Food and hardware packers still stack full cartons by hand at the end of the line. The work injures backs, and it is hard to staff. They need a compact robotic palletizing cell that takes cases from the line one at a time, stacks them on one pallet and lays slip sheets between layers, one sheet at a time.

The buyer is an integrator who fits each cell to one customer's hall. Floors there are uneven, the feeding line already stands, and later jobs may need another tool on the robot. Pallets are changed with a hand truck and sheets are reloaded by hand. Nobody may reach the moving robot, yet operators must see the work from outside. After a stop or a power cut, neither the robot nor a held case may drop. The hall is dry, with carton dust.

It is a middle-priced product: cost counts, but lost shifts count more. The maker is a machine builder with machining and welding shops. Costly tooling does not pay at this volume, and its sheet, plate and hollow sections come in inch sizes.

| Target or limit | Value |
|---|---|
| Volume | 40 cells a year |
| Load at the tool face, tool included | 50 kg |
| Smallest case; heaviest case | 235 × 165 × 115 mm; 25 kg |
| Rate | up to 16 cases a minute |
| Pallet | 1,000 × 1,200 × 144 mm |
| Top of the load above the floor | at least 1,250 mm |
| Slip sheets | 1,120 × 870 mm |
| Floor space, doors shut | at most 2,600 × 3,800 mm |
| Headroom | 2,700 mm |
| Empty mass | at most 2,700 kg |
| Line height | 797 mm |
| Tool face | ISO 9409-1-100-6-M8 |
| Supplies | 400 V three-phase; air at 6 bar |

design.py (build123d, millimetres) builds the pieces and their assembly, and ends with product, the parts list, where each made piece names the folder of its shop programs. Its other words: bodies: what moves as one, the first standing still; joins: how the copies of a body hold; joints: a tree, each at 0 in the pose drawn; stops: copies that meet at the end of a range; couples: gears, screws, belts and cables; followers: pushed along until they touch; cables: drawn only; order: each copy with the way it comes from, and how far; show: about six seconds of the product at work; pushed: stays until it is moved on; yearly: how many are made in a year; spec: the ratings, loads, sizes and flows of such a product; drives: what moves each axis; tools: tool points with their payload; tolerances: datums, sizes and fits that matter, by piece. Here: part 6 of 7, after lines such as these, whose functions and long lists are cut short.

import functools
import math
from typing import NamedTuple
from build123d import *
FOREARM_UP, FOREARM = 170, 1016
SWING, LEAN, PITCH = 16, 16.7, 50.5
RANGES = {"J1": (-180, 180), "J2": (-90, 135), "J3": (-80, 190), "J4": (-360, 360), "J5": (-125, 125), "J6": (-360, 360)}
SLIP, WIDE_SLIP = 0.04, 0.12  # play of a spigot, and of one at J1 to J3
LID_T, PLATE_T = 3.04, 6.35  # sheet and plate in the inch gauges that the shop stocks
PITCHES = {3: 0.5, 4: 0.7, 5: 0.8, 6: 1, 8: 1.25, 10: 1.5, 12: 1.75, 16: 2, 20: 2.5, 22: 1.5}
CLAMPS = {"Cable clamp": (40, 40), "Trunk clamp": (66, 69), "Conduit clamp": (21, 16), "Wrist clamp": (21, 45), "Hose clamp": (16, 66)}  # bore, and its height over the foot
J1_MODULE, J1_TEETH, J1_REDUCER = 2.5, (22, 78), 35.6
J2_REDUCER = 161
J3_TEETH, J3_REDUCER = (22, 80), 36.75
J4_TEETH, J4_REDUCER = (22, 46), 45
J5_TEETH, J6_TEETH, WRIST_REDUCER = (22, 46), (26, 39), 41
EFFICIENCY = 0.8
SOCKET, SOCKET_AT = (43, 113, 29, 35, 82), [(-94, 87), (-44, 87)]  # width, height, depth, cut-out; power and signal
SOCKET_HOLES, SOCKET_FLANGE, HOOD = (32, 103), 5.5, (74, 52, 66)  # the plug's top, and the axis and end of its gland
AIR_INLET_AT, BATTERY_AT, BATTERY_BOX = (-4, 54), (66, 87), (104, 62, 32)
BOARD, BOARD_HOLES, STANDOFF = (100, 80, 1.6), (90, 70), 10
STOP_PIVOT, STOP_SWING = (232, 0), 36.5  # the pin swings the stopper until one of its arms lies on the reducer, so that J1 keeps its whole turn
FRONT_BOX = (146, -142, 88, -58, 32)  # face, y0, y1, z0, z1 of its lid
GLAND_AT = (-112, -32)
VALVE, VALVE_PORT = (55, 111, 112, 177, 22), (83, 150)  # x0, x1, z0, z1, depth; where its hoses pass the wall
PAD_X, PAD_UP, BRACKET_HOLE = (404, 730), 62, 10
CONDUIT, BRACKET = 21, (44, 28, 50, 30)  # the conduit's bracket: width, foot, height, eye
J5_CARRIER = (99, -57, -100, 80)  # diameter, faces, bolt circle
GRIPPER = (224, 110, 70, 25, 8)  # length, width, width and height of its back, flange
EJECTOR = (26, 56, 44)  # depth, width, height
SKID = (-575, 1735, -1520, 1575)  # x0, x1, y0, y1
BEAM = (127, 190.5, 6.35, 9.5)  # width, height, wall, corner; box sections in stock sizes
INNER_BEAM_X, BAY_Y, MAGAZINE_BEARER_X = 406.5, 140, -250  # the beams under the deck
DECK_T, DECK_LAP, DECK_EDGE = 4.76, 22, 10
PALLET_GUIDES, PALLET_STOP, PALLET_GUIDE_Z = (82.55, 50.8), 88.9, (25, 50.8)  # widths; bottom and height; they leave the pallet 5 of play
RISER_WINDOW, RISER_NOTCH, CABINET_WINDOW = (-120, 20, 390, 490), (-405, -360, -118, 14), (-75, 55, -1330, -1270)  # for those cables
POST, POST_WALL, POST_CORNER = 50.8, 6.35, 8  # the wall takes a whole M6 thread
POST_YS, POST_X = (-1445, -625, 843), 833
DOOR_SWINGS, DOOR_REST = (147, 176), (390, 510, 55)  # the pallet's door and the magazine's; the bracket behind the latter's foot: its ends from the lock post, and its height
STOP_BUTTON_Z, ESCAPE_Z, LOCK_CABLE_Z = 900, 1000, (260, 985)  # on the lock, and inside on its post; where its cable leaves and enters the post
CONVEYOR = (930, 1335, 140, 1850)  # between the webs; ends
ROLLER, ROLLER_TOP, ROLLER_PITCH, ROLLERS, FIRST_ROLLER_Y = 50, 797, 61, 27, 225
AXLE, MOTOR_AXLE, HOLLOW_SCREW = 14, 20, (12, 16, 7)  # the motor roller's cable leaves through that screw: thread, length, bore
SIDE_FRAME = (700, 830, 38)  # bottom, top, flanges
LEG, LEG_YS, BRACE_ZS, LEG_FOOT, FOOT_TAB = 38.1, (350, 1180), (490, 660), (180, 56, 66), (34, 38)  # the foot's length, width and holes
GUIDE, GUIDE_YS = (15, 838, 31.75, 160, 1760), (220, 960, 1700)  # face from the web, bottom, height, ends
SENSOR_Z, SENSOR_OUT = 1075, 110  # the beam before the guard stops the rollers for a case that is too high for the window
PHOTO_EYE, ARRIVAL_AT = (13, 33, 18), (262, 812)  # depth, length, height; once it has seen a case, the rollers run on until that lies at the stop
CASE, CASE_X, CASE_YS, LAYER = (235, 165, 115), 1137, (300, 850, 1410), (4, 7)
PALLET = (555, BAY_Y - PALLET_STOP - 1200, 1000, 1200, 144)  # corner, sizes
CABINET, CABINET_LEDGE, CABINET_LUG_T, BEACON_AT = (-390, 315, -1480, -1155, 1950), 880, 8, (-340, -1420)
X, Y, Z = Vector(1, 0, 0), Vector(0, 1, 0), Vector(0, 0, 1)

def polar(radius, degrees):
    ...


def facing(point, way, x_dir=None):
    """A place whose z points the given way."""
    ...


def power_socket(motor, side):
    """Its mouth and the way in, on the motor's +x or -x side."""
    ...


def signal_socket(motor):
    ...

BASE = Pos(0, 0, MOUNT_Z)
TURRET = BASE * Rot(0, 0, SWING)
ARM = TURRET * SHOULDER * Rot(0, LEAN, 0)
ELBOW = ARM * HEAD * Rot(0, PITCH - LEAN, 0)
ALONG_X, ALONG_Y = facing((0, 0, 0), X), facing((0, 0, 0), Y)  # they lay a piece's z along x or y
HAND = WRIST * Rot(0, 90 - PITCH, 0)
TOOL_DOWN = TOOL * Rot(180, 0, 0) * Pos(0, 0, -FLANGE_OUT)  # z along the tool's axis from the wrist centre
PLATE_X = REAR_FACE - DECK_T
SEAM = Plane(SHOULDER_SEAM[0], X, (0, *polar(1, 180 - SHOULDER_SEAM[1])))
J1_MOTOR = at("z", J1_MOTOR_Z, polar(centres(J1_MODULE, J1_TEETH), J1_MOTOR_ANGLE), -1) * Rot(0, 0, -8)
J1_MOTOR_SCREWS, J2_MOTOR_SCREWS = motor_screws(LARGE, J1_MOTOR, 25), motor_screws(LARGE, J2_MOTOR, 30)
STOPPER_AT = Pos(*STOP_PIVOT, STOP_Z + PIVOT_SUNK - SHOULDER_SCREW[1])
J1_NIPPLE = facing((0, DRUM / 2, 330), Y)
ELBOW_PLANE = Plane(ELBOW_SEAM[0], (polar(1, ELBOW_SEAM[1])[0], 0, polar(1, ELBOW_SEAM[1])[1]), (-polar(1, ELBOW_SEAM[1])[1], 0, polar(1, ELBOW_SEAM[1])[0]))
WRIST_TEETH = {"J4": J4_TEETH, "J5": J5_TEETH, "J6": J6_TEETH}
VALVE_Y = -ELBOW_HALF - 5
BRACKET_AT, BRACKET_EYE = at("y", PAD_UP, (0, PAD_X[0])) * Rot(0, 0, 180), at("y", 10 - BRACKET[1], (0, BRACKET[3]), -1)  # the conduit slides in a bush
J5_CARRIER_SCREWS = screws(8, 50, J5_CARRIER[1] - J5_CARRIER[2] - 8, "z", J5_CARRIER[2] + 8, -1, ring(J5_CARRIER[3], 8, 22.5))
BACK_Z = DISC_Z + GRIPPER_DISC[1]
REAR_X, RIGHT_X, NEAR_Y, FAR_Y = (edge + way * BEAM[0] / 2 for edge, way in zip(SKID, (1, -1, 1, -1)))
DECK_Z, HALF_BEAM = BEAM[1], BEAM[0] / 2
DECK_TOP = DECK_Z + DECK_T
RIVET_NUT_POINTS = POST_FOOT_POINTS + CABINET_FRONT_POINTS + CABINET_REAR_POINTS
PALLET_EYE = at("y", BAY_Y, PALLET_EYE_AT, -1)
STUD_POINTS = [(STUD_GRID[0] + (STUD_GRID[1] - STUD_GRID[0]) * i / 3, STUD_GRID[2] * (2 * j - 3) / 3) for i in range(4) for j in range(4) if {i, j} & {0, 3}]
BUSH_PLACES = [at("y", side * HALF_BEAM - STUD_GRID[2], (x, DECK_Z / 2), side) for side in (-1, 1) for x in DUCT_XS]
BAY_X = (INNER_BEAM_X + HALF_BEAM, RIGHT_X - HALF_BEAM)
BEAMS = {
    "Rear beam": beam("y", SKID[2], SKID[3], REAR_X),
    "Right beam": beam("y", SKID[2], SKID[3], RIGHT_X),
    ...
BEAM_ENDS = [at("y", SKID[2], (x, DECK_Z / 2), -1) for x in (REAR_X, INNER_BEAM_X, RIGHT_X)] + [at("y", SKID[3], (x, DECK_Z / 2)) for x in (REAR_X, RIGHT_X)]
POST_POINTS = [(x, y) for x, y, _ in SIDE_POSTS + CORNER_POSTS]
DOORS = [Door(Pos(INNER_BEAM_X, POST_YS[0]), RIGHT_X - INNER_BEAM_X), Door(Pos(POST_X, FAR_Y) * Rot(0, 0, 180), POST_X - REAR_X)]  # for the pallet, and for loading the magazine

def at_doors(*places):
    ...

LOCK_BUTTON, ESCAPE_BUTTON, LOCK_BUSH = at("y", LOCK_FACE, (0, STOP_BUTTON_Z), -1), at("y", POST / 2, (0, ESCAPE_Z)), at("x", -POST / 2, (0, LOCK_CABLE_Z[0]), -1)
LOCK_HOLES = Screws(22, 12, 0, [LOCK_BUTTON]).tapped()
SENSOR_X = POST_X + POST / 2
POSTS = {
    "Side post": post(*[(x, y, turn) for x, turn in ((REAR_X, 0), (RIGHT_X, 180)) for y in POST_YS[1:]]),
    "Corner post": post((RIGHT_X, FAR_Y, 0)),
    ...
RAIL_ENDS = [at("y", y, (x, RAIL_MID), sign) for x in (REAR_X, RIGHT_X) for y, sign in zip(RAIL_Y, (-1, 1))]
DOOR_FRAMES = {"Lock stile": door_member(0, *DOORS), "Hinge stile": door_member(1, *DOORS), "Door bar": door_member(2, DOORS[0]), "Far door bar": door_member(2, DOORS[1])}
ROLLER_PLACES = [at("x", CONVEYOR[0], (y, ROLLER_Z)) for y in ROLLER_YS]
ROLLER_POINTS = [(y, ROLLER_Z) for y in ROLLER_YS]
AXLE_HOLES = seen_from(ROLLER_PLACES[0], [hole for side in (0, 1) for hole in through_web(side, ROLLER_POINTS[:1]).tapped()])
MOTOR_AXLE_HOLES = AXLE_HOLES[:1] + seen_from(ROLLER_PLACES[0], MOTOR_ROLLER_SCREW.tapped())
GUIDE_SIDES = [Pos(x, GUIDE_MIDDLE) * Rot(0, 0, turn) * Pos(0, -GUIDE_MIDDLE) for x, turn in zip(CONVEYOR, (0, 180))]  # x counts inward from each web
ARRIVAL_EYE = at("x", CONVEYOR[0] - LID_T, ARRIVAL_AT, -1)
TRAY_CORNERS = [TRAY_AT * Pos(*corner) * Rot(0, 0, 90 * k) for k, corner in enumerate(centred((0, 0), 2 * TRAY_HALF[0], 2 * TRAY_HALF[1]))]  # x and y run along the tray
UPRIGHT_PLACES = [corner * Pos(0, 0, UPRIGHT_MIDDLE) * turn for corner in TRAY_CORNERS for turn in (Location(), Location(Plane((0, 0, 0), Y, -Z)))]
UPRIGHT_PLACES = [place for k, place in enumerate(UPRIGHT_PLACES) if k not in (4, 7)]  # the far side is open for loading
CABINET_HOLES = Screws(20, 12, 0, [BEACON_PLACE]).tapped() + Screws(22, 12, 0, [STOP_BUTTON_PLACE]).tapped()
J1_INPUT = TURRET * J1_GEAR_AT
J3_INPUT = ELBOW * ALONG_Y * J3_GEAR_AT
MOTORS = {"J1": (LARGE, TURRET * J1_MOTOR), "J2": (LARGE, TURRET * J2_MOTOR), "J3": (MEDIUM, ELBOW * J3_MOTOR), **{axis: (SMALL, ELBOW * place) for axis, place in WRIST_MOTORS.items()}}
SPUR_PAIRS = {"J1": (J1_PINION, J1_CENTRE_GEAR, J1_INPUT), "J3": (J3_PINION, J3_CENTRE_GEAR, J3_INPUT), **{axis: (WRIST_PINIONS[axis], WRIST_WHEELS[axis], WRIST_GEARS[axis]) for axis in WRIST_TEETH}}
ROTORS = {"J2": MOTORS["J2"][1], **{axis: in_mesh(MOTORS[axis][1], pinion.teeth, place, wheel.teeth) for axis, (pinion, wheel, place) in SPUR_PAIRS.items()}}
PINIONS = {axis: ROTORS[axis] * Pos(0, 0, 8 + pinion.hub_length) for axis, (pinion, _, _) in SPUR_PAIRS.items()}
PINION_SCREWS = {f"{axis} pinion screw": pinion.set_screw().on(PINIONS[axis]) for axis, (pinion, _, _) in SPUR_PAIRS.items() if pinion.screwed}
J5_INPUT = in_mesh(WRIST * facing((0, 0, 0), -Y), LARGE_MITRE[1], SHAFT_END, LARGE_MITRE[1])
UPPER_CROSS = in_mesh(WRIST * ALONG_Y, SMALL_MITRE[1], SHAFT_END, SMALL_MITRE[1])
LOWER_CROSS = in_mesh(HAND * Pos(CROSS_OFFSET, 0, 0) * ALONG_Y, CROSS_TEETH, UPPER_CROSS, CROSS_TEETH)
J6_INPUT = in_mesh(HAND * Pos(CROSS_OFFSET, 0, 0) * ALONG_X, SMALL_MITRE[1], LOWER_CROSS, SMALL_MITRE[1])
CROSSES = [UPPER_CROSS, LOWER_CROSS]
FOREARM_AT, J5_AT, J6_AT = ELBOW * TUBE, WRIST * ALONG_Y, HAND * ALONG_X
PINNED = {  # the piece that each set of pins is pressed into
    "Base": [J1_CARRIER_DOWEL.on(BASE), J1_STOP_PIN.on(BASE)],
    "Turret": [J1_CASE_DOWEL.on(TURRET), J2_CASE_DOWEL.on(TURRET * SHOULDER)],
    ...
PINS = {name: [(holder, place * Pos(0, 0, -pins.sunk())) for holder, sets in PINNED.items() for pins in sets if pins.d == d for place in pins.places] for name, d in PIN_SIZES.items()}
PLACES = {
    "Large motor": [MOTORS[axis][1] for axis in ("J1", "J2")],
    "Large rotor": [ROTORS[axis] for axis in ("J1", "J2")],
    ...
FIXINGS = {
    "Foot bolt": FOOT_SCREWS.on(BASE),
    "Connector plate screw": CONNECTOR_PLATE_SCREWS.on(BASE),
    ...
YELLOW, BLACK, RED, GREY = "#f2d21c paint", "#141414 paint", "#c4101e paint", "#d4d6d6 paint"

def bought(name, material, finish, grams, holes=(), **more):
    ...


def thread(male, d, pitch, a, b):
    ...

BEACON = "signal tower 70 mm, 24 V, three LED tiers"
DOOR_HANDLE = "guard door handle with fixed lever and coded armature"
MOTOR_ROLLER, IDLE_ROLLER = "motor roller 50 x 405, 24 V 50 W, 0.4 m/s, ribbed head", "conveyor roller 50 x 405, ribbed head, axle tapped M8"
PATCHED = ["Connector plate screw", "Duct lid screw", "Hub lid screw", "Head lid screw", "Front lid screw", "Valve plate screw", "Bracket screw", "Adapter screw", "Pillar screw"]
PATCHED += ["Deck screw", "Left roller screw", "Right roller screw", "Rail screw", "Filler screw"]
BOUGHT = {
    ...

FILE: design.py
    "Hinge leaf": bought("guard door hinge 100 x 70, 40 kg a pair", "zinc", "grey paint", 150),
    "Door handle": bought(DOOR_HANDLE, "PA6-GF30", "black plastic", 110),
    "Door armature": bought(DOOR_HANDLE, "PA6-GF30", "black plastic", 450),
    "Door lock": bought("magnetic guard lock with coded safety switch, two buttons and lock-out hasp, 500 N, 24 V 6 W, two channels", "PA6-GF30", "black plastic", 800, LOCK_HOLES),
    "Pallet sensor": bought("photoelectric sensor with background suppression, 100 mm, 24 V 1 W", "ABS", "black plastic", 15),
    "Arrival sensor": bought("photoelectric sensor with background suppression, 400 mm, 24 V 1 W", "ABS", "black plastic", 15),
    "Case sensor": bought("photoelectric sensor 24 V 1 W on its bracket", "ABS", "black plastic", 90),
    "Motor roller": bought(MOTOR_ROLLER, "zinc steel", "zinc steel", 1000),
    "Motor roller axle": bought(MOTOR_ROLLER, "steel", "bright steel", 900, MOTOR_AXLE_HOLES),
    "Motor roller screw": bought("hollow screw M12 x 16 with serrated flange, bore 7", "zinc steel", "zinc steel", 32, threads=thread(True, HOLLOW_SCREW[0], PITCHES[HOLLOW_SCREW[0]], 0, -HOLLOW_SCREW[1])),
    "Roller": bought(IDLE_ROLLER, "zinc steel", "zinc steel", 730),
    "Roller axle": bought(IDLE_ROLLER, "steel", "bright steel", 470, AXLE_HOLES),
    "Roller belt": bought("ribbed roller belt 4 PJ 256", "rubber", "black rubber", 8),
    "Cabinet": bought("control cabinet 400 V 15 kVA with isolator, 25 A breakers, earth bar, six-axis controller, safety PLC, fused 24 V supply, fans and air service unit", "steel", GREY, 330000, CABINET_HOLES),
    "Beacon foot": bought(BEACON, "ABS", "black plastic", 260, threads=thread(True, 20, PITCHES[20], 0, -12)),
    "Green lamp": bought(BEACON, "PC", "#2fb24a plastic", 70),
    "Amber lamp": bought(BEACON, "PC", "#f07c1c plastic", 70),
    "Red lamp": bought(BEACON, "PC", "#e0301e plastic", 70),
    "Stop button": bought("emergency stop button 40 mm for a 22 mm hole, 2 NC", "PA6", "#e0301e plastic", 60, threads=thread(True, 22, PITCHES[22], 0, -12)),
    "Escape button": bought("latching mushroom button 40 mm for a 22 mm hole, 3 NC", "PA6", "#e0301e plastic", 60, threads=thread(True, 22, PITCHES[22], 0, -12)),
    "Sheet stack": bought("stack of slip sheets 1120 x 870", "card", "#cfa772 paint", 12000, prop=True),
    "Pallet": bought("pallet 1000 x 1200", "pine", "pine", 28000, prop=True),
    "Case": bought("filled carton 235 x 165 x 115", "card", "#c79e62 paint", 2000, prop=True),
    **{name: {"bought": f"{fixing.kind} M{fixing.d}x{fixing.length}" + (name in PATCHED) * " with thread lock patch, DIN 267-27", "finish": "blackened steel"} for name, fixing in FIXINGS.items()},
}


def placed(name):
    return FIXINGS[name].places if name in FIXINGS else PLACES.get(name, [Location()])


def named(name, *numbers):
    """The copies with these numbers, or all of them."""
    return [f"{name}-{k}" for k in numbers or range(1, len(placed(name)) + 1)]


def every(*names):
    return [copy for name in names for copy in named(name)]


def vector(v):
    return [round(c, 6) for c in v]


def way(place, direction=Z):
    return vector((place * Pos(*Vector(direction))).position - place.position)


def point(place, *offset):
    return vector((place * Pos(*offset)).position)


# ---------------------------------------------------------------- bodies and joints
MOTOR_COPY = {"J1": ("Large", 1), "J2": ("Large", 2), "J3": ("Medium", 1), "J4": ("Small", 1), "J5": ("Small", 2), "J6": ("Small", 3)}


def motor(axis, *parts):
    size, number = MOTOR_COPY[axis]
    return [f"{size} {part}-{number}" for part in parts or ("stator", "brake", "encoder")]


def set_screws(axis):
    return every(*[name for name in PINION_SCREWS if name.startswith(axis)])


def rings(size, number):
    return [f"{size} bearing {part}-{number}" for part in ("outer", "inner")]


def pins_in(*holders):
    """The copies, with their places."""
    return {f"{name}-{k + 1}": place for name, pins in PINS.items() for k, (holder, place) in enumerate(pins) if holder in holders}


def of_door(k, *names):
    """The copies at the pallet's door, 0, or at the magazine's, 1."""
    return [copy for name in names for copy, place in zip(named(name), placed(name)) if (place.position.Y > 0) == k]


def cross_shaft(k):
    return [f"Cross shaft-{k}", f"Cross shim-{k}", f"Cross gear-{k}", f"Small mitre gear-{k + 1}", *named("Small key", 2 * k + 1, 2 * k + 2), *named("Cross bearing inner", 2 * k - 1, 2 * k)]


DOOR_PANELS = {"door": "Door-1", "magazine door": "Far panel-1"}
ROLLERS_IN_TURN, AXLES_IN_TURN = every("Motor roller", "Roller"), every("Motor roller axle", "Roller axle")
ROLLER_JOINTS = ["conveyor", *[f"roller {k}" for k in range(1, ROLLERS)]]
FEED_WAY = CONVEYOR[3] - CASE_YS[0] + CASE[1]
FED_CASES = {f"case {k + 1}": Pos(CASE_X, y, ROLLER_TOP) for k, y in enumerate(CASE_YS)}
BODIES = {
    "frame": every("Base", "J1 reducer carrier"),
    "turret": every("Turret", "J1 reducer case", "J1 seal", "J1 case screw", "Turret screw", "Stopper screw", "Buffer", "Grease nipple", "J1 motor screw", "J2 motor screw", "J2 reducer case", "J2 case screw")
    + every("Shoulder cover", "Shoulder cover screw", "Cable duct", "Duct screw", "Duct lid", "Duct lid screw", "Duct sleeve", "Turret grease plug", "Turret earth screw")
    + ["Cable clamp-1", "Earth lug-3", *pins_in("Turret"), *motor("J1"), *motor("J2")],
    "stopper": ["J1 stopper-1"],
    "upper arm": every("Upper arm", "J2 reducer carrier", "J2 carrier screw", "J3 reducer carrier", "J3 carrier screw", "J3 cable pipe", "Hub lid", "Hub lid screw", "Head lid", "Head lid screw")
    + ["Arm earth screw-1", "Earth lug-4", *named("Cable clamp", 2, 3), *pins_in("Upper arm")],
    "elbow": every("Elbow housing", "J3 reducer case", "J3 case screw", "J3 seal", "J3 motor screw", "Wrist motor screw", "J4 reducer case", "J4 case screw", "Elbow cover", "Elbow cover screw", "Side lid", "Side lid screw")
    + every("Front lid", "Front lid screw", "Conduit fitting", "Conduit fitting nut", "Valve plate", "Valve plate screw", "Valve", "Valve screw", "Elbow grease plug", "Small buffer", "End bearing")
    + ["Elbow earth screw-1", "Earth lug-5", *pins_in("Elbow housing")]
    + [copy for axis in ("J3", *WRIST_TEETH) for copy in motor(axis)],
    "forearm": every("Forearm", "J4 reducer carrier", "Forearm screw", "Conduit bracket", "Conduit bush", "Bracket screw", "Conduit clamp", "Root seal", "Wrist housing", "Wrist screw", "J5 reducer carrier", "J5 carrier screw", "Wrist grease plug")
    + ["Tube needle bearing-2", *named("Tube bearing outer", 1, 2, 3), *named("Cross bearing outer", 1, 2), *pins_in("Forearm", "Wrist housing")],
    "hand": every("Swing housing", "J5 reducer case", "J5 cap", "J5 case screw", "Gear lid", "Gear lid screw", "Grease plug", "J6 reducer case", "J6 case screw", "Cross seal", "Wrist clamp", "Swing grease plug", "Cap grease plug")
    + [*named("Cross bearing outer", 3, 4), *pins_in("Swing housing")],
    "tool": every("J6 reducer carrier", "Tool flange", "Tool flange screw", "Adapter", "Adapter screw", "Pillar", "Pillar screw", "Gripper disc", "Gripper body", "Gripper screw")
    + every("Suction plate", "Suction plate screw", "Foam pad", "Ejector", "Ejector screw", "Hose clamp")
    + [*pins_in("Tool flange")],
    **{f"{axis} rotor": [*motor(axis, "rotor"), f"{axis} pinion-1" if axis in SPUR_PAIRS else f"{axis} reducer input-1", *set_screws(axis)] for axis in MOTORS},
    "J1 input": every("J1 reducer input", "J1 centre gear", "J1 gear screw"),
    "J3 input": every("J3 reducer input", "J3 centre gear", "J3 gear screw"),
    "J4 input": ["J4 reducer input-1", "J4 gear-1", "Tube needle bearing-1"],
    "J5 tube": every("J5 drive tube", "J5 gear", "Needle bearing", "Tube spacer", "Tube shim") + ["Thrust washer-2", "Large mitre gear-1", *named("Tube key", 1, 2), *named("Tube bearing inner", 1, 2)],
    "J5 input": ["J5 reducer input-1", "Large mitre gear-2", "Tube key-3", "Tube bearing inner-3"],
    "J6 rod": ["J6 drive rod-1", "J6 gear-1", "Thrust washer-1", "Small mitre gear-1", *named("Small key", 1, 2)],
    "upper cross shaft": cross_shaft(1),
    "lower cross shaft": cross_shaft(2),
    "J6 input": ["J6 reducer input-1", "Small mitre gear-4"],
    **{name: [leaf, *of_door(k, *DOOR_FRAMES, "Hinge leaf", "Hinge door screw", "Door handle", "Door armature", "Handle screw", "Door screw", "Door washer", "Kick plate", "Kick plate screw")] for k, (name, leaf) in enumerate(DOOR_PANELS.items())},
    **{name: [roller] for name, roller in zip(ROLLER_JOINTS, ROLLERS_IN_TURN)},
    **{name: [case] for name, case in zip(FED_CASES, named("Case"))},
    "pallet": ["Pallet-1", *named("Case")[len(CASE_YS) :]],
}
AXES = {
    "J1": ("frame", "turret", BASE, SWING),
    "J2": ("turret", "upper arm", ARM * ALONG_Y, LEAN),
    "J3": ("upper arm", "elbow", ELBOW * facing((0, 0, 0), -Y), LEAN - PITCH),
    "J4": ("elbow", "forearm", FOREARM_AT, 0),
    "J5": ("forearm", "hand", J5_AT, 90 - PITCH),
    "J6": ("hand", "tool", TOOL_DOWN, SWING),
}
SHAFTS = {  # on, place
    **{f"{axis} rotor": ("turret" if axis in ("J1", "J2") else "elbow", ROTORS[axis]) for axis in MOTORS},
    "J1 input": ("turret", J1_INPUT),
    "J3 input": ("elbow", J3_INPUT),
    "J4 input": ("elbow", FOREARM_AT),
    "J5 tube": ("elbow", FOREARM_AT),
    "J5 input": ("forearm", J5_INPUT),
    "J6 rod": ("elbow", FOREARM_AT),
    "upper cross shaft": ("hand", UPPER_CROSS),
    "lower cross shaft": ("hand", LOWER_CROSS),
    "J6 input": ("hand", J6_INPUT),
}


def hinge(name, on, moves, place, **more):
    return {"name": name, "type": "hinge", "on": on, "moves": moves, "at": point(place), "axis": way(place), **more}


# The ranges are the bare arm's. Hard stops lie just past them: the stopper and its pin at J1, and two buffers each at J2 and J3.
# In the cell the controller's safe zones keep the arm off the guard and off itself, and each wrist axis within the half turn that the hoses allow
JOINTS = [
    *[hinge(axis, on, moves, place, range=[end - angle for end in RANGES[axis]]) for axis, (on, moves, place, angle) in AXES.items()],
    *[hinge(name, on, name, place) for name, (on, place) in SHAFTS.items()],
    hinge("stopper", "turret", "stopper", TURRET * STOPPER_AT, range=[-STOP_SWING, STOP_SWING]),
    *[hinge(name, "frame", name, door.place * door.hinges()[0], range=[0, swing], holds_by="hand") for name, door, swing in zip(DOOR_PANELS, DOORS, DOOR_SWINGS)],  # shut, the lock's magnet holds it
    *[hinge(name, "frame", name, place) for name, place in zip(ROLLER_JOINTS, ROLLER_PLACES)],
    *[{"name": name, "type": "slide", "on": "frame", "moves": name, "at": point(place), "axis": [0, 1, 0], "range": [0, FEED_WAY], "after": dict.fromkeys(list(FED_CASES)[k + 1 :], FEED_WAY), "loose": True} for k, (name, place) in enumerate(FED_CASES.items())],
    {"name": "pallet", "type": "slide", "on": "frame", "moves": "pallet", "at": [PALLET[0], PALLET[1], 0], "axis": [0, -1, 0], "range": [0, 2900], "after": {"door": 100}, "loose": True},
]


def couple(follows, drive, ratio, *between, **more):
    return {"follows": follows, "drive": drive, "ratio": ratio, "between": list(between), **more}


def through_reducer(follows, axis, ratio):
    other = "case" if axis == "J5" else "carrier"
    return couple(follows, axis, ratio, f"{axis} reducer input-1", f"{axis} reducer {other}-1", unit=True)


def step_down(teeth):
    return teeth[1] / teeth[0]


COUPLES = [
    through_reducer("J1 input", "J1", J1_REDUCER),
    couple("J1 rotor", "J1 input", step_down(J1_TEETH), "J1 pinion-1", "J1 centre gear-1"),
    through_reducer("J2 rotor", "J2", J2_REDUCER),
    through_reducer("J3 input", "J3", -J3_REDUCER),
    couple("J3 rotor", "J3 input", -step_down(J3_TEETH), "J3 pinion-1", "J3 centre gear-1"),
    through_reducer("J4 input", "J4", -J4_REDUCER),
    couple("J4 rotor", "J4 input", -step_down(J4_TEETH), "J4 pinion-1", "J4 gear-1"),
    through_reducer("J5 input", "J5", WRIST_REDUCER),
    couple("J5 tube", "J5 input", 1, "Large mitre gear-1", "Large mitre gear-2"),
    couple("J5 rotor", "J5 tube", -step_down(J5_TEETH), "J5 pinion-1", "J5 gear-1"),
    through_reducer("J6 input", "J6", WRIST_REDUCER),
    couple("lower cross shaft", "J6 input", -1, "Small mitre gear-3", "Small mitre gear-4"),
    couple("upper cross shaft", "lower cross shaft", -1, "Cross gear-1", "Cross gear-2"),
    couple("J6 rod", "upper cross shaft", 1, "Small mitre gear-1", "Small mitre gear-2"),
    couple("J6 rotor", "J6 rod", -step_down(J6_TEETH), "J6 pinion-1", "J6 gear-1"),
    *[{"follows": ROLLER_JOINTS[k + 1], "drive": ROLLER_JOINTS[k], "between": [ROLLERS_IN_TURN[k + 1], ROLLERS_IN_TURN[k]], "belt": belt} for k, belt in enumerate(named("Roller belt"))],
]
RATIOS = {
    "J1": J1_REDUCER * step_down(J1_TEETH),
    "J2": J2_REDUCER,
    "J3": J3_REDUCER * step_down(J3_TEETH),
    "J4": J4_REDUCER * step_down(J4_TEETH),
    "J5": WRIST_REDUCER * step_down(J5_TEETH),
    "J6": WRIST_REDUCER * step_down(J6_TEETH),
}
SPEEDS = {"J1": 175, "J2": 175, "J3": 175, "J4": 250, "J5": 250, "J6": 355}
TORQUES = {axis: round(MOTORS[axis][0].newton_metres * RATIOS[axis] * EFFICIENCY) for axis in AXES}
DRIVES = [{"joint": axis, "by": motor(axis, "stator", "rotor"), "rated": TORQUES[axis], "peak": round(2.5 * TORQUES[axis]), "speed": SPEEDS[axis], "brake": True} for axis in AXES]
DRIVES[4]["with"], DRIVES[5]["with"] = "J4", "J5"  # the controller adds the turns of the joints that their shafts run through; J6 has J4's too
DRIVES += [{"joint": "conveyor", "by": [AXLES_IN_TURN[0], ROLLERS_IN_TURN[0]], "rated": 2.5, "peak": 6, "speed": round(math.degrees(400 / (ROLLER / 2)))}]


# ---------------------------------------------------------------- joins
# All welds are MAG welds; their beads aren't drawn
# Bearing seats on shafts are k5, drawn at their nominal size, and the bought mitre gears' bores are drawn tight for their shrink fit;
# pressed rings and gears get a retaining compound too
# The flat faces of the grease rooms and of the gripper's chamber have flange sealant, and all screws in the arm a thread locker
# The cap screws at the reducers and the wrist are of class 12.9; a spigot centres each of these joints, and a pin clocks it
def joined(how, piece, *others):
    return [[piece, other, how] for other in others]


def post_at(spot):
    return next(f"{name}-{k + 1}" for name, item in POSTS.items() for k, place in enumerate(item.places) if math.dist(tuple(place.position)[:2], spot) < 1)


def beam_under(spot):
    for name, item in BEAMS.items():
        reach = (item.length, BEAM[0])[:: 1 if item.axis == "x" else -1]
        for copy, place in zip(named(name), item.places):
            if all(abs(a - b) < size / 2 for a, b, size in zip(spot, place.position, reach)):
                return copy


POST_UNITS = list(zip(every("Post foot", "Corner foot"), map(post_at, POST_POINTS), named("Post cap")))
LEG_UNITS = list(zip(named("Leg foot"), every("Conveyor leg", "Magazine leg")))
JOINS = [
    *joined("press", "Base-1", "J1 cable pipe-1"),
    *joined("press", "Connector plate-1", *named("Standoff")),
    *joined("press", "Turret-1", "J1 seal-1"),
    *joined("weld", "Duct lid-1", "Duct sleeve-1"),
    *joined("press", "Upper arm-1", "J3 cable pipe-1"),
    *joined("press", "Elbow housing-1", "J3 seal-1", "End bearing-1"),
    *[join for holder in PINNED for join in joined("press", f"{holder}-1", *pins_in(holder))],
    *[[*motor(axis, "rotor"), f"{axis} pinion-1", "press"] for axis in WRIST_TEETH],
    *joined("press", "J4 reducer input-1", "J4 gear-1", "Tube needle bearing-1"),
    *joined("press", "Forearm-1", "Root seal-1", "Tube needle bearing-2", "Tube bearing outer-1"),
    *joined("press", "Wrist housing-1", *named("Tube bearing outer", 2, 3), *named("Cross bearing outer", 1, 2)),
    *joined("press", "Swing housing-1", "Cross seal-1", *named("Cross bearing outer", 3, 4)),
    *joined("press", "J5 drive tube-1", "J5 gear-1", "Large mitre gear-1", *named("Tube bearing inner", 1, 2), *named("Needle bearing")),
    *joined("press", "J5 reducer input-1", "Large mitre gear-2", "Tube bearing inner-3"),
    *joined("press", "J6 drive rod-1", "J6 gear-1", "Small mitre gear-1"),
    *[join for k in (1, 2) for join in joined("press", f"Cross shaft-{k}", f"Cross gear-{k}", f"Small mitre gear-{k + 1}", *named("Cross bearing inner", 2 * k - 1, 2 * k))],
    *joined("press", "J6 reducer input-1", "Small mitre gear-4"),
    *joined("glue", "Suction plate-1", "Foam pad-1"),
    *joined("weld", "Rear beam-1", "Far beam-1", "Near beam-1", *named("Riser beam"), *named("Beam cap", 1, 4)),
    *joined("weld", "Inner beam-1", "Far beam-1", "Near beam-1", *named("Riser beam"), "Platform beam-1", "Beam cap-2"),
    *joined("weld", "Right beam-1", "Far beam-1", "Platform beam-1", *named("Beam cap", 3, 5)),
    *joined("weld", "Far beam-1", *every("Conveyor bearer", "Magazine bearer")),
    *joined("weld", "Platform beam-1", *named("Conveyor bearer")),
    *joined("weld", "Riser beam-2", "Magazine bearer-1"),
    *[[stud, beam_under(spot), "weld"] for stud, spot in zip(named("Stud"), STUD_POINTS)],
    *[[nut, beam_under(spot), "crimp"] for nut, spot in zip(named("Rivet nut"), RIVET_NUT_POINTS)],
    *[[bush, holder, "snap"] for bush, holder in zip(named("Cable bush"), ["Riser beam-1"] * len(BUSH_PLACES) + every("Lock post", "Sensor post"))],
    *joined("snap", "Conduit bracket-1", "Conduit bush-1"),
    *[[guide, holder, "weld"] for guide, holder in zip(every("Left pallet guide", "Right pallet guide", "Pallet stop"), every("Inner beam", "Right beam", "Platform beam"))],
    *[join for k in (0, 1) for stile in of_door(k, "Lock stile", "Hinge stile") for join in joined("weld", stile, *of_door(k, "Door bar", "Far door bar"))],
    *[join for plate in ("Riser plate-1", "Riser top-1") for join in joined("weld", plate, *every("Riser side", "Riser end", "Riser back"))],
    *[join for foot, upright, cap in POST_UNITS for join in joined("weld", upright, foot, cap)],
    *joined("weld", "Far rail-1", *named("Long rail")),
    *joined("weld", "Door rail-1", *named("Long rail")),
    *[[plug, holder, "press"] for plug, holder in zip(named("Rail plug"), named("Long rail", 1, 1, 2, 2))],  # their soft ribs aren't drawn
    *[[foot, leg, "weld"] for foot, leg in LEG_UNITS],
    *[join for k in range(4) for join in joined("weld", f"Leg brace-{k + 1}", *named("Conveyor leg", k // 2 + 1, k // 2 + 3))],
    *joined("weld", "Left frame-1", *named("Conveyor leg", 1, 2), *named("End plate")),
    *joined("weld", "Right frame-1", *named("Conveyor leg", 3, 4), *named("End plate")),
    *[[bracket, f"Guide rail-{k // len(GUIDE_YS) + 1}", "weld"] for k, bracket in enumerate(named("Guide bracket"))],
    *[join for k in (1, 2) for join in joined("weld", f"Tray bearer-{k}", "Tray-1", *named("Magazine leg", k, k + 2))],
    *[join for k in range(2) for join in joined("weld", f"Corner strap-{k + 1}", *named("Upright", 2 * k + 1, 2 * k + 2))],
    *joined("rests", "Sheet stack-1", "Tray-1"),
    *[[case, "Pallet-1", "rests"] for case in named("Case")[len(CASE_YS) :]],
]

# The J5 carrier's threads are cut in one set-up with its seat, and are held to it
TOLERANCES = {
    "Wrist housing": {
        "datums": [[0, J5_CARRIER[1], J5_CARRIER[3] / 2], [0, J5_CARRIER[1] - 1, (J5_CARRIER[0] + SLIP) / 2]],
        "features": [{"at": point(hole.place, 0, 0, -hole.thread / 2), "position": 0.2} for hole in J5_CARRIER_SCREWS.on(ALONG_Y).tapped()],
    },
}


# ---------------------------------------------------------------- order of assembly
def put(copies, place=None, direction=Z, travel=60, **more):
    """One step: the copies come from that direction of the place."""
    copies = [copies] if isinstance(copies, str) else copies
    return {"put": copies, **({"from": way(place, direction), "travel": travel} if place else {}), **more}


def one_by_one(copies, *how):
    return [put(copy, *how) for copy in copies]


def by_sides(copies, places, travel):
    """A step for the copies that point the same way."""
    ways = {}
    for copy, place in zip(copies, places):
        ways.setdefault(tuple(round(c, 3) + 0 for c in way(place)), (place, []))[1].append(copy)
    return [put(alike, place, Z, travel) for place, alike in ways.values()]


def driven(*names):
    return [step for name in names for step in by_sides(named(name), FIXINGS[name].places, FIXINGS[name].length + 1)]


def singly(name):
    """Screws in a narrow place, one at a time."""
    fixing = FIXINGS[name]
    return [put(copy, path=[way(place, Z * (fixing.length + 1))]) for copy, place in zip(named(name), fixing.places)]


def unit(name, steps, *how, **more):
    """Built aside, then put in."""
    return [{"group": name, "steps": steps}, put(f"@{name}", *how, **more)]


def pinned(holder):
    """A piece, and the pins that are pressed into it."""
    pins = pins_in(holder)
    return [put(f"{holder}-1"), *by_sides(pins, pins.values(), 40)]


def screwed_in(*names):
    """Bought parts on a stud of their own."""
    return [step for name in names for step in by_sides(named(name), PLACES[name], 15)]


def gearbox(axis):
    return every(*(f"{axis} reducer {part}" for part in ("case", "carrier", "input")))


def geared_motor(axis, *how, **more):
    steps = [put(motor(axis) + motor(axis, "rotor")), put(f"{axis} pinion-1", ROTORS[axis]), *one_by_one(set_screws(axis), PINIONS[axis], Y, 10)]
    return unit(f"{axis} motor", steps, *how, **more)


def cross_unit(k):
    place = CROSSES[k - 1]
    steps = [put(f"Cross shaft-{k}"), put(rings("Cross", 2 * k - 1), place, -Z, 40), put(rings("Cross", 2 * k), place, Z, 60), put(f"Cross shim-{k}", place, -Z, 30)]
    steps += [put(named("Small key", 2 * k + 1, 2 * k + 2), place, X, 10), put(f"Small mitre gear-{k + 1}", place, -Z, 30)]
    return unit(f"cross shaft {k}", steps, place, Z, 110)


CELL = Location()
CONNECTOR_STEPS = [
    put("Connector plate-1"),
    put(named("Standoff"), CELL, -X, 15),
    *[put([f"Socket-{k}", f"Plug-{k}"], CELL, -X, 30) for k in (1, 2)],
    put("Battery box-1", CELL, -X),
    put("Air inlet-1", CELL, -X, 20),
    put("Air inlet nut-1", CELL, X, 15),
    put("Encoder board-1", CELL, X),
    *driven("Socket screw", "Battery box screw", "Board screw"),
]
TURRET_STEPS = [
    *pinned("Turret"),
    put("J1 seal-1", CELL, -Z, 100),
    *unit("J1 reducer", [put(gearbox("J1")), put("J1 centre gear-1", CELL), *driven("J1 gear screw")], CELL, -Z, 150),
    *driven("Turret screw", "J1 case screw"),
    put("J1 stopper-1", CELL, -Z),
    put("Stopper screw-1", CELL, -Z, 80),
    *screwed_in("Buffer"),
    put("Grease nipple-1", TURRET * J1_NIPPLE, Z, 10),
    *driven("Turret grease plug"),
    put(["Cable clamp-1", "Earth lug-3"], TURRET, -Y, 300),
    *driven("Turret earth screw"),
    put(gearbox("J2"), TURRET, Y, 120),
    *driven("J2 case screw"),
    *geared_motor("J1", path=[[0, 0, 60], way(TURRET * SEAM.location, Z * 300)]),
    *[put(copy, path=[[0, 0, 26], way(TURRET, X * math.copysign(45, (place.position - J1_MOTOR.position).X)), way(TURRET, -Y * 320)]) for copy, place in zip(named("J1 motor screw"), J1_MOTOR_SCREWS.places)],
    put(motor("J2") + motor("J2", "rotor"), TURRET, -Y, 300),
    *driven("J2 motor screw"),
]
BASE_STEPS = [
    *pinned("Base"),
    put("J1 cable pipe-1", CELL),
    put("Trunk clamp-1", CELL, -Z, 160),
    *unit("turret", TURRET_STEPS, CELL, Z, 250),
    *driven("J1 carrier screw"),
    *unit("connector plate", CONNECTOR_STEPS, CELL, -X),
    put("Earth lug-1", CELL, -X, 10),
    *driven("Connector plate screw", "Base earth screw"),
]
OUT = (FOREARM_AT, Z)
ELBOW_STEPS = [
    *pinned("Elbow housing"),
    put("End bearing-1", *OUT, 130),
    *screwed_in("Small buffer"),
    put("Earth lug-5", ELBOW, -Y, 220),
    *driven("Elbow grease plug", "Elbow earth screw"),
    put("J3 seal-1", ELBOW, Y, 120),
    *unit("J3 reducer", [put(gearbox("J3")), put("J3 centre gear-1", ELBOW, -Y), *driven("J3 gear screw")], ELBOW, Y, 120),
    *driven("J3 case screw"),
    *geared_motor("J3", ELBOW, -Y, 260),
    *driven("J3 motor screw"),
    *unit("rod", [put("J6 drive rod-1"), put("Small key-1", FOREARM_AT, X, 10), put("J6 gear-1", FOREARM_AT, -Z, 30)], *OUT, 150),
    put("Thrust washer-1", *OUT, 900),
    *unit("tube", [put("J5 drive tube-1"), *[put(copy, FOREARM_AT, side, 100) for copy, side in zip(named("Needle bearing"), (-Z, Z) * 2)], put("Tube key-1", FOREARM_AT, X, 10), put("J5 gear-1", FOREARM_AT, -Z, 30)], *OUT, 900),
    *unit("J4 reducer", [put(gearbox("J4")), *one_by_one(["Tube needle bearing-1", "J4 gear-1"], FOREARM_AT, -Z, 30)], *OUT, 900),
    *driven("J4 case screw"),
    *[step for axis in ("J6", "J5", "J4") for step in geared_motor(axis, path=[way(ELBOW, -X * 56), way(ELBOW, Z * 250)])],
    *driven("Wrist motor screw"),
]
FOREARM_STEPS = [*pinned("Forearm"), *one_by_one(["Root seal-1", "Tube needle bearing-2"], FOREARM_AT, -Z, 40), *screwed_in("Conduit clamp")]
HAND_STEPS = [
    *pinned("Wrist housing"),
    *driven("Wrist grease plug"),
    *unit("swing housing", [*pinned("Swing housing"), *driven("Swing grease plug"), *screwed_in("Wrist clamp")], HAND, X, 200),
    *cross_unit(1),
    *cross_unit(2),
    put("Cross seal-1", HAND, Y, 40),
    *one_by_one(named("Cross gear"), HAND, Y, 50),
    put("Gear lid-1", HAND, Y),
    *driven("Gear lid screw", "Grease plug"),
]
WRIST_STEPS = [
    put(rings("Tube", 1), *OUT, 160),  # on a sleeve that bears on both rings
    put("Tube spacer-1", *OUT, 150),
    put(rings("Tube", 2), *OUT, 70),
    put(["Tube shim-1", "Thrust washer-2"], *OUT, 40),
    put("Tube key-2", FOREARM_AT, X, 10),
    put("Small key-2", FOREARM_AT, X, 10),
    put("Large mitre gear-1", *OUT, 50),
    put("Small mitre gear-1", *OUT, 30),
    *unit("wrist", HAND_STEPS, *OUT, 180),
    *singly("Wrist screw"),
    *unit("J5 reducer", [put(gearbox("J5")), put(rings("Tube", 3), J5_INPUT, -Z, 50), put("Tube key-3", J5_INPUT, X, 10), put("Large mitre gear-2", J5_INPUT, -Z, 30)], HAND, -Y, 120),
    *driven("J5 carrier screw"),
    put("J5 cap-1", HAND, -Y),
    *driven("J5 case screw", "Cap grease plug"),
    *unit("J6 reducer", [put(gearbox("J6")), put("Small mitre gear-4", J6_INPUT, -Z, 30)], HAND, X),
    *driven("J6 case screw"),
    *unit("tool flange", pinned("Tool flange"), HAND, X, 30),
    *driven("Tool flange screw"),
]
GRIPPER_STEPS = [
    *unit("adapter", [put("Adapter-1"), put(named("Pillar"), CELL, -Z), *driven("Pillar screw")], CELL, -Z, 30),
    *driven("Adapter screw"),
    put("Gripper disc-1", CELL, -Z),
    *unit("gripper body", [put("Gripper body-1"), *screwed_in("Hose clamp")], CELL, -Z),
    *driven("Gripper screw"),
    put("Suction plate-1", CELL, -Z),
    *driven("Suction plate screw"),
    put("Foam pad-1", CELL, -Z),
    put("Ejector-1", CELL, X),
    *driven("Ejector screw"),
]
COVER_STEPS = [
    put("Hub lid-1", ARM, Y),
    put("Head lid-1", ARM, Y),
    *driven("Hub lid screw", "Head lid screw"),
    *unit("duct", [put("Duct lid-1"), put("Duct sleeve-1", TURRET, Y), put("Cable duct-1", TURRET, Y), *driven("Duct lid screw")], TURRET, Y),
    *driven("Duct screw"),
    put("Shoulder cover-1", TURRET * SEAM.location, Z, 300),
    put("Elbow cover-1", ELBOW * ELBOW_PLANE.location, Z, 200),
    put("Side lid-1", ELBOW, -Y),
    *unit("front lid", [put("Front lid-1"), put("Conduit fitting-1", ELBOW, X, 20), put("Conduit fitting nut-1", ELBOW, -X, 15)], ELBOW, X, 30),
    put("Valve plate-1", ELBOW, -Y),
    *driven("Shoulder cover screw", "Elbow cover screw", "Side lid screw", "Front lid screw", "Valve plate screw"),
    put("Valve-1", ELBOW, -Y),
    *driven("Valve screw"),
]

ARM_STEPS = [
    *BASE_STEPS,
    *unit("upper arm", [*pinned("Upper arm"), put("J3 cable pipe-1", ARM, -Y), put([*named("Cable clamp", 2, 3), "Earth lug-4"], ARM, Y, 120), *driven("Arm earth screw")], ARM, Y),
    *driven("J2 carrier screw"),
    *unit("elbow", ELBOW_STEPS, ARM, -Y, 160),
    *driven("J3 carrier screw"),
    *unit("forearm", FOREARM_STEPS, *OUT, 760),
    *driven("Forearm screw"),
    put("Conduit bracket-1", FOREARM_AT, Y),
    put("Conduit bush-1", FOREARM_AT * BRACKET_AT * BRACKET_EYE, Z, 12),
    *driven("Bracket screw"),
    *WRIST_STEPS,
    *COVER_STEPS,
    *GRIPPER_STEPS,
]
CONVEYOR_STEPS = [
    put("Left frame-1"),
    put(named("Conveyor leg", 1, 2), CELL, -Z),
    put(every("Leg brace", "End plate"), CELL, X),
    put(named("Conveyor leg", 3, 4), CELL, X),
    put("Right frame-1", CELL, X),
    put(named("Leg foot", 1, 2, 3, 4), CELL, -Z),
    *[put(list(roller), CELL, Z, 100) for roller in zip(ROLLERS_IN_TURN, AXLES_IN_TURN)],
    put(named("Roller belt"), in_place="threaded"),  # each is slipped over two rollers' heads as these go in
    put("End stop-1", CELL),
    *driven("Left roller screw", "Right roller screw"),
    put("Motor roller screw-1", CELL, X, 20),
    put(named("Centring plate"), CELL),
    put(named("Centring washer"), CELL),
    *[step for k, side in enumerate(GUIDE_SIDES) for step in unit(f"guide {k + 1}", [put(f"Guide rail-{k + 1}"), put(named("Guide bracket")[3 * k : 3 * k + 3], side, -X)], CELL)],
    *driven("Guide screw", "Centring screw"),
    put(every("Guide nut", "Centring nut"), CELL, -Z, 12),
    put("Arrival sensor-1", CELL, -X),
    *driven("Arrival sensor screw"),
]
MAGAZINE_STEPS = [
    put("Tray-1"),
    put(named("Tray bearer"), CELL, -Z, 150),
    put(named("Magazine leg"), CELL, -Z, 150),
    put(named("Leg foot", 5, 6, 7, 8), CELL, -Z),
    *[step for k, corner in enumerate(TRAY_CORNERS[:2]) for step in unit(f"corner {k + 1}", [put(f"Corner strap-{k + 1}"), put(named("Upright", 2 * k + 1, 2 * k + 2), corner, (1, 1, 0))], corner, (-1, -1, 0))],
    *[put(f"Upright-{k}", UPRIGHT_PLACES[k - 1], -Y) for k in (5, 6)],
    *driven("Upright screw"),
    *by_sides(named("Upright nut"), PLACES["Upright nut"], 10),
]
HATCH_STEPS = [put("Cabinet panel-1"), put("Hatch cover-1", CELL, -X), *by_sides(named("Hatch washer"), PLACES["Hatch washer"], 10), *driven("Hatch screw"), put(named("Hatch nut"), CELL, X, 12)]


def door_steps(k, name):
    """Its lock goes on the post; the door is welded and glazed aside, and then hung."""
    place, outside = DOORS[k].place, (DOORS[k].place, -Y)
    frame = [put(of_door(k, "Lock stile")), put(of_door(k, "Door bar", "Far door bar"), place, X), put(of_door(k, "Hinge stile"), place, X)]
    hinges = [put(list(pair), *outside) for pair in zip(of_door(k, "Hinge block"), of_door(k, "Hinge leaf"))]
    fittings = [put(of_door(k, "Door armature", "Door handle"), *outside), *hinges, put(of_door(k, "Kick plate", "Door washer"), *outside)]
    fastening = put(of_door(k, "Door screw", "Kick plate screw", "Handle screw", "Hinge door screw"), *outside)
    lock = [put(of_door(k, "Door lock"), *outside), put(of_door(k, "Lock screw"), *outside), put(f"Stop button-{k + 2}", *outside), put(of_door(k, "Escape button"), place, Y, 20)]
    return [*lock, *unit(name, [*frame, put(DOOR_PANELS[name], *outside), *fittings, fastening], *outside, 120), put(of_door(k, "Hinge post screw"), *outside, 25)]


ORDER = [
    put("Rear beam-1"),
    put(every("Far beam", "Near beam", "Riser beam"), CELL, X),
    *one_by_one(every("Magazine bearer", "Inner beam", "Platform beam", "Conveyor bearer", "Right beam"), CELL, Z, 250),
    *[put(copy, place) for copy, place in zip(named("Beam cap"), BEAM_ENDS)],
    *one_by_one(every("Left pallet guide", "Right pallet guide", "Pallet stop"), CELL, Z, 250),
    put(every("Stud", "Rivet nut"), CELL, Z, 20),
    *by_sides(named("Cable bush"), BUSH_PLACES, 15),
    put("Pallet sensor-1", CELL, -Y),
    *driven("Pallet sensor screw"),
    *unit("riser", [put("Riser plate-1"), put(named("Riser side"), CELL), put(["Riser end-1", "Riser back-1"], CELL, Z, 320), put("Riser top-1", CELL), put([*pins_in("Riser top")], CELL)], CELL, Z, 80),
    put(named("Stud washer"), CELL),
    put(named("Stud nut"), CELL),
    put("Earth lug-2", CELL, -X, 10),
    *driven("Skid earth screw"),
    put(every("Cabinet deck", "Magazine deck", "Conveyor deck"), CELL),
    put("Door rest-1", CELL),
    *driven("Deck screw", "Door rest screw"),
    *unit("arm", ARM_STEPS, CELL),
    *one_by_one(named("Foot washer"), CELL, Z, 20),
    *singly("Foot bolt"),
    *unit("cabinet", [put("Cabinet-1"), put(every("Beacon foot", "Green lamp", "Amber lamp", "Red lamp"), CELL, Z, 20), put("Stop button-1", CELL, -Y, 20)], CELL),
    *unit("conveyor", CONVEYOR_STEPS, CELL, Z, 20),
    *unit("magazine", MAGAZINE_STEPS, CELL, Z, 20),
    *driven("Cabinet screw", "Conveyor foot screw", "Magazine foot screw"),
    *[step for foot, upright, cap in POST_UNITS for step in unit(upright, [put(foot), put(upright, CELL), put(cap, CELL)], CELL)],
    *singly("Post foot screw"),
    *unit("rails", [put("Long rail-2"), put(["Far rail-1", "Door rail-1"], CELL, -X), put("Long rail-1", CELL, -X), *[put(copy, place, Z, 20) for copy, place in zip(named("Rail plug"), RAIL_ENDS)]], CELL),
    put(named("Rail screw"), CELL, Z, 80),
    *by_sides(named("Cable bush")[-2:], at_doors(LOCK_BUSH), 15),
    put(["End filler-1", "Lock filler-1"], CELL, -Y),
    *driven("Filler screw"),
    *unit("cabinet panel", HATCH_STEPS, CELL, -X),
    put(["Wide panel-1", "Narrow panel-1"], CELL, -X),
    put(["Bay panel-1", "Wide panel-2", "Narrow panel-2"], CELL, X),
    put("Infeed panel-1", CELL, Y, 400),
    put("Top panel-1", CELL, -Y),
    *by_sides(named("Panel washer"), PLACES["Panel washer"], 10),
    *driven("Rear panel screw", "Right panel screw", "Far panel screw", "Top panel screw"),
    put("Case sensor-1", CELL, X, 30),
    *driven("Sensor screw"),
    put(["Sheet stack-1"], CELL, Z, 350),
    *unit("pallet", [put("Pallet-1"), put(named("Case")[len(CASE_YS) :], CELL)], CELL, -Y, 1700),
    put(named("Case")[: len(CASE_YS)], CELL, Y, FEED_WAY),
    *[step for k, name in enumerate(DOOR_PANELS) for step in door_steps(k, name)],
]

# ---------------------------------------------------------------- cables
FRAMES = {"frame": BASE, "turret": TURRET, "upper arm": ARM, "elbow": ELBOW, "forearm": ELBOW, "hand": HAND, "tool": TOOL_DOWN}


def on(body, *stations, place=None):
    """Points of a cable's way in a link's own frame, each with its direction."""
    place = place or FRAMES[body]
    return [(body, (place * Pos(*spot)).position, Vector(way(place, heading)).normalized()) for spot, heading in stations]


def beside(stations, u, v):
    """The way of one cable of a bundle, which keeps its place in it without twist."""
    moved, across = [], Y
    for (body, spot, heading), (_, _, before) in zip(stations, stations[:1] + stations):
        across -= (before + heading) * (across.dot(heading) / (1 + before.dot(heading)))
        moved.append((body, spot + across * u + heading.cross(across) * v, heading))
    return moved


def in_clamp(body, name, *along):
    return on(body, *[((x, 0, CLAMPS[name][1]), X) for x in along], place=PLACES[name][0])


def cable(d, *stations, finish="black rubber"):
    return {"d": d, "finish": finish, "through": [[body, [round(c, 1) for c in spot], [round(c, 3) for c in heading]] for part in stations for body, spot, heading in part]}


J1_WAY = on("frame", ((-175, 0, 70), X), ((-80, 0, 70), X), ((0, 0, 150), Z)) + on("turret", ((0, 0, 385), Z))
ARM_WAY = [
    *J1_WAY,
    *on("turret", ((-62, -6, 462), -X), ((-128, 2, 425), (-0.35, 0.6, -0.7)), ((-124, 70, 391), Y), ((-120, 212, 391), Y), ((-84, 258, 434), (0.7, 0.1, 0.7)), ((20, 262, 492), (0.87, 0, 0.5)), ((105, 266, 540), (0.87, 0, 0.5)), ((150, 220, 565), -Y)),
    *on("upper arm", ((0, 156, 60), Z), ((0, 156, 220), Z), ((10, 163, 480), Z), ((6, 168, 680), (0, 0.08, 1)), ((0, 179, 778), Z), ((0, 184, 822), (0, 0.1, 1)), ((0, 135, 870), -Y)),
    *on("elbow", ((0, 0, 0), -Y)),
]
HARNESS = {  # diameter, place in the bundle, the rest of its way
    "J1 power": (11, (26, 8), on("turret", ((-60, 25, 500), (-1, 0, 0.4)), ((-135, -70, 540), (-0.2, -1, 0.2)), ((-90, -165, 552), (1, -0.3, 0)))),
    "J1 signal": (5.5, (24, -8), on("turret", ((-30, 32, 468), (-0.7, 0, 1)), ((-88, 10, 530), (-1, -0.7, 0.5)), ((-112, -95, 558), (0, -1, 0.1)), ((-66, -205, 579), X))),
    "J2 power": (11, (-26, -8), on("turret", ((42, -32, 440), (1, -0.4, 0.2)), ((108, -100, 445), (0.2, -1, 0)), ((96, -210, 505), Z))),
    "J2 signal": (5.5, (-12, -23), on("turret", ((48, -32, 412), (1, -0.5, 0.1)), ((122, -100, 425), (0, -1, 0)), ((74, -234, 520), Z))),
    "J3 power": (9, (0, 0), on("elbow", ((10, -70, -20), (0.1, -1, -0.3)), ((-10, -140, -35), (-1, -0.3, 0)))),
    "J3 signal": (5.5, polar(16.5, 30), on("elbow", ((14, -100, 20), -Y), ((-20, -166, 45), (-1, -0.2, 0)))),
    "J4 power": (7, polar(9.5, 0), on("elbow", ((22, -45, 35), Z), ((0, 4, 112), (-0.3, 0.7, 0.7)), ((-23, 80, 168), Z))),
    "J4 signal": (5.5, polar(9.5, 60), on("elbow", ((10, -40, 35), Z), ((-14, 4, 112), (-0.3, 0.5, 0.8)))),
    "J5 power": (7, polar(9.5, 120), on("elbow", ((-2, -40, 35), Z), ((-26, 4, 112), (-0.2, 0.3, 1)), ((-23, 8, 165), Z))),
    "J5 signal": (5.5, polar(16.5, 150), on("elbow", ((-14, -40, 35), Z), ((-52, -2, 112), (-0.2, 0.2, 1)), ((-46, -20, 174), (0.2, -1, 0.5)))),
    "J6 power": (7, polar(9.5, 180), on("elbow", ((6, -54, 35), Z), ((-24, -8, 122), (0, 0.1, 1)))),
    "J6 signal": (5.5, polar(16.5, 270), on("elbow", ((-10, -56, 35), Z), ((-68, -48, 112), (-0.3, 0, 1)), ((-73, -48, 148), Z), ((-55, -48, 166), X))),
}
POWER_SIDES = {"J1": -1, "J2": 1, "J3": -1, "J4": -1, "J5": -1, "J6": 1}
BOARD_PLUGS = {"J1": (-30, 26), "J2": (0, 26), "J3": (30, 26), "J4": (-30, 6), "J5": (0, 6), "J6": (30, 6), "controller": (-18, -26), "battery": (26, -26)}
BOARD_FACE = PLATE_X + STANDOFF + BOARD[2]


def from_socket(k, dy, dz):
    return on("frame", ((PLATE_X + 14, SOCKET_AT[k][0] + dy, SOCKET_AT[k][1] + dz), X))


def at_board(plug, heading=X):
    return on("frame", ((BOARD_FACE + 2, BATTERY_AT[0] + BOARD_PLUGS[plug][0], BATTERY_AT[1] + BOARD_PLUGS[plug][1]), heading))


def motor_cables(k, axis):
    (size, place), body, trunk = MOTORS[axis], SHAFTS[f"{axis} rotor"][0], J1_WAY if axis in ("J1", "J2") else ARM_WAY
    ends = {"power": (from_socket(0, 14 * (k % 2) - 7, 18 * (k // 2) - 18), power_socket(size, POWER_SIDES[axis])), "signal": (at_board(axis), signal_socket(size))}
    return [cable(d, start, beside(trunk, *offset), rest, on(body, socket, place=place)) for kind, (start, socket) in ends.items() for d, offset, rest in [HARNESS[f"{axis} {kind}"]]]


def to_valve(dx):
    x = VALVE_PORT[0] + dx
    return on("elbow", ((45 + dx, -55, 35), (0.3, 0, 1)), ((x, -92, 112), Z), ((x, -98, VALVE_PORT[1] - 4), (0, -0.6, 0.8)), ((x, VALVE_Y - DECK_T, VALVE_PORT[1] + 4), -Y))


GLAND_X, EYE_Z = FRONT_BOX[0] + LID_T + 20, FOREARM_UP + PAD_UP + BRACKET[3]
EJECTOR_TOP = (GRIPPER[0] / 2 + EJECTOR[0] / 2, BACK_Z + 24 - EJECTOR[2])
CONDUIT_WAY = [  # corrugated polyamide, which bends on a radius of 40
    *on("elbow", ((GLAND_X, *GLAND_AT), X), ((228, -107, -4), (0.7, 0.1, 0.7))),
    *on("forearm", ((300, -104, 96), (0.6, 0, 0.8)), ((342, -104, 188), (0.1, 0.45, 0.9)), ((340, -28, EYE_Z - 6), (0.45, 0.85, 0.2)), ((PAD_X[0] - 16, 0, EYE_Z), X)),
    *in_clamp("forearm", "Conduit clamp", -120, 12),
    *on("forearm", ((808, 26, 240), (0.6, 0.8, -0.35)), ((826, 150, 166), (0.45, 0.3, -0.85)), ((890, 100, 92), (0.7, -0.85, 0.05))),  # a loop beside the wrist pays out as J5 tips up for the pallet's lowest layers
    *in_clamp("hand", "Wrist clamp", -12, 30),
]
TOOL_WAY = [*CONDUIT_WAY[-1:], *on("hand", ((150, 95, -60), (0.5, 0.4, 0.8))), *on("tool", ((25, -85, 192), (0.6, 1, 0))), *in_clamp("tool", "Hose clamp", -12, 12)]
TO_GLAND = on("elbow", ((VALVE_PORT[0], VALVE_Y - DECK_T, VALVE_PORT[1] + 4), (0, 1, -0.2)), ((VALVE_PORT[0], -98, VALVE_PORT[1] - 5), (0, 0.6, -0.8)), ((VALVE_PORT[0] + 6, -93, 105), -Z), ((85, -93, 15), -Z), ((GLAND_X - 30, *GLAND_AT), X))
ON_DECK, OUTER_X, OUTER_Y = DECK_TOP + 4, SKID[0] + 14, SKID[3] - 14
SKID_WAY = on("frame", ((POST_X - 60, OUTER_Y, ON_DECK), -X), ((OUTER_X + 20, OUTER_Y, ON_DECK + 10), -X), ((OUTER_X, OUTER_Y - 20, ON_DECK + 10), -Y), ((OUTER_X, -1200, ON_DECK), -Y), ((REAR_X, -1260, 210), X), ((CABINET[0] + 4, -1260, 240), X), place=CELL)
CHANNEL_XS, CHANNEL_Z = (CONVEYOR[0] - 24, CONVEYOR[1] + 24), SIDE_FRAME[0] + 25


def down_the_conveyor(side):
    """Along a frame's channel, through the window, and down outside the guard."""
    x, out = CHANNEL_XS[side], 40 if side else -24
    return on("frame", ((x, LEG_YS[0], CHANNEL_Z), Y), ((x, OUTER_Y - 50, CHANNEL_Z), Y), ((x + out, OUTER_Y, CHANNEL_Z - 45), -Z), ((x + out, OUTER_Y, ON_DECK + 60), -Z), ((x + out - 50, OUTER_Y, ON_DECK + 3), -X), place=CELL)


def down_the_post(k, start, shift):
    """From a lock or its escape button inside the post to the bush, and on to the cabinet."""
    inside = on("frame", start, ((shift, shift, LOCK_CABLE_Z[1] - 50), -Z), ((shift, shift, LOCK_CABLE_Z[0] + 50), -Z), ((-POST / 2, shift, LOCK_CABLE_Z[0]), -X), place=DOORS[k].place)
    if k == 0:
        return inside + on("frame", ((CABINET[1] - 4, POST_YS[0] + shift, LOCK_CABLE_Z[0]), -X), place=CELL)
    return inside + on("frame", ((POST_X + 95 + shift, FAR_Y + 18, ON_DECK + 12), Y), place=CELL) + beside(SKID_WAY, shift, -6)


ROLLER_WAY = on("frame", ((CONVEYOR[1] - HOLLOW_SCREW[1], *ROLLER_POINTS[0]), X), ((CONVEYOR[1] + 16, *ROLLER_POINTS[0]), X), place=CELL) + down_the_conveyor(1)
ARRIVAL_WAY = on("frame", ((PHOTO_EYE[1] / 2, 0, 6), X), place=ARRIVAL_EYE) + down_the_conveyor(0)
SENSOR_WAY = on("frame", ((SENSOR_X + 12, FAR_Y + SENSOR_OUT, SENSOR_Z - 26), -Z), ((SENSOR_X + 6, OUTER_Y, 900), -Z), ((SENSOR_X + 6, OUTER_Y, ON_DECK + 60), -Z), place=CELL)
GUIDE_TOP = sum(PALLET_GUIDE_Z) + 4
PALLET_WAY = on("frame", ((-PHOTO_EYE[1] / 2, 0, 6), -X), place=PALLET_EYE) + on("frame", ((BAY_X[0] + 8, BAY_Y - 70, GUIDE_TOP), -Y), ((BAY_X[0] + 8, -1200, GUIDE_TOP), -Y), ((BAY_X[0] + 8, -1270, DECK_Z - 20), Z), ((INNER_BEAM_X, -1280, DECK_Z + 12), -X), ((CABINET[1] - 4, -1280, 240), -X), place=CELL)
EARTH = "#8db92e plastic"
DROP_X = PLATE_X - HOOD[1]
EARTH_DROP = (RISER_NOTCH[1] - 10, RISER_NOTCH[2] + 9)  # the base's earth wire goes upright through the notch, clear of its edges
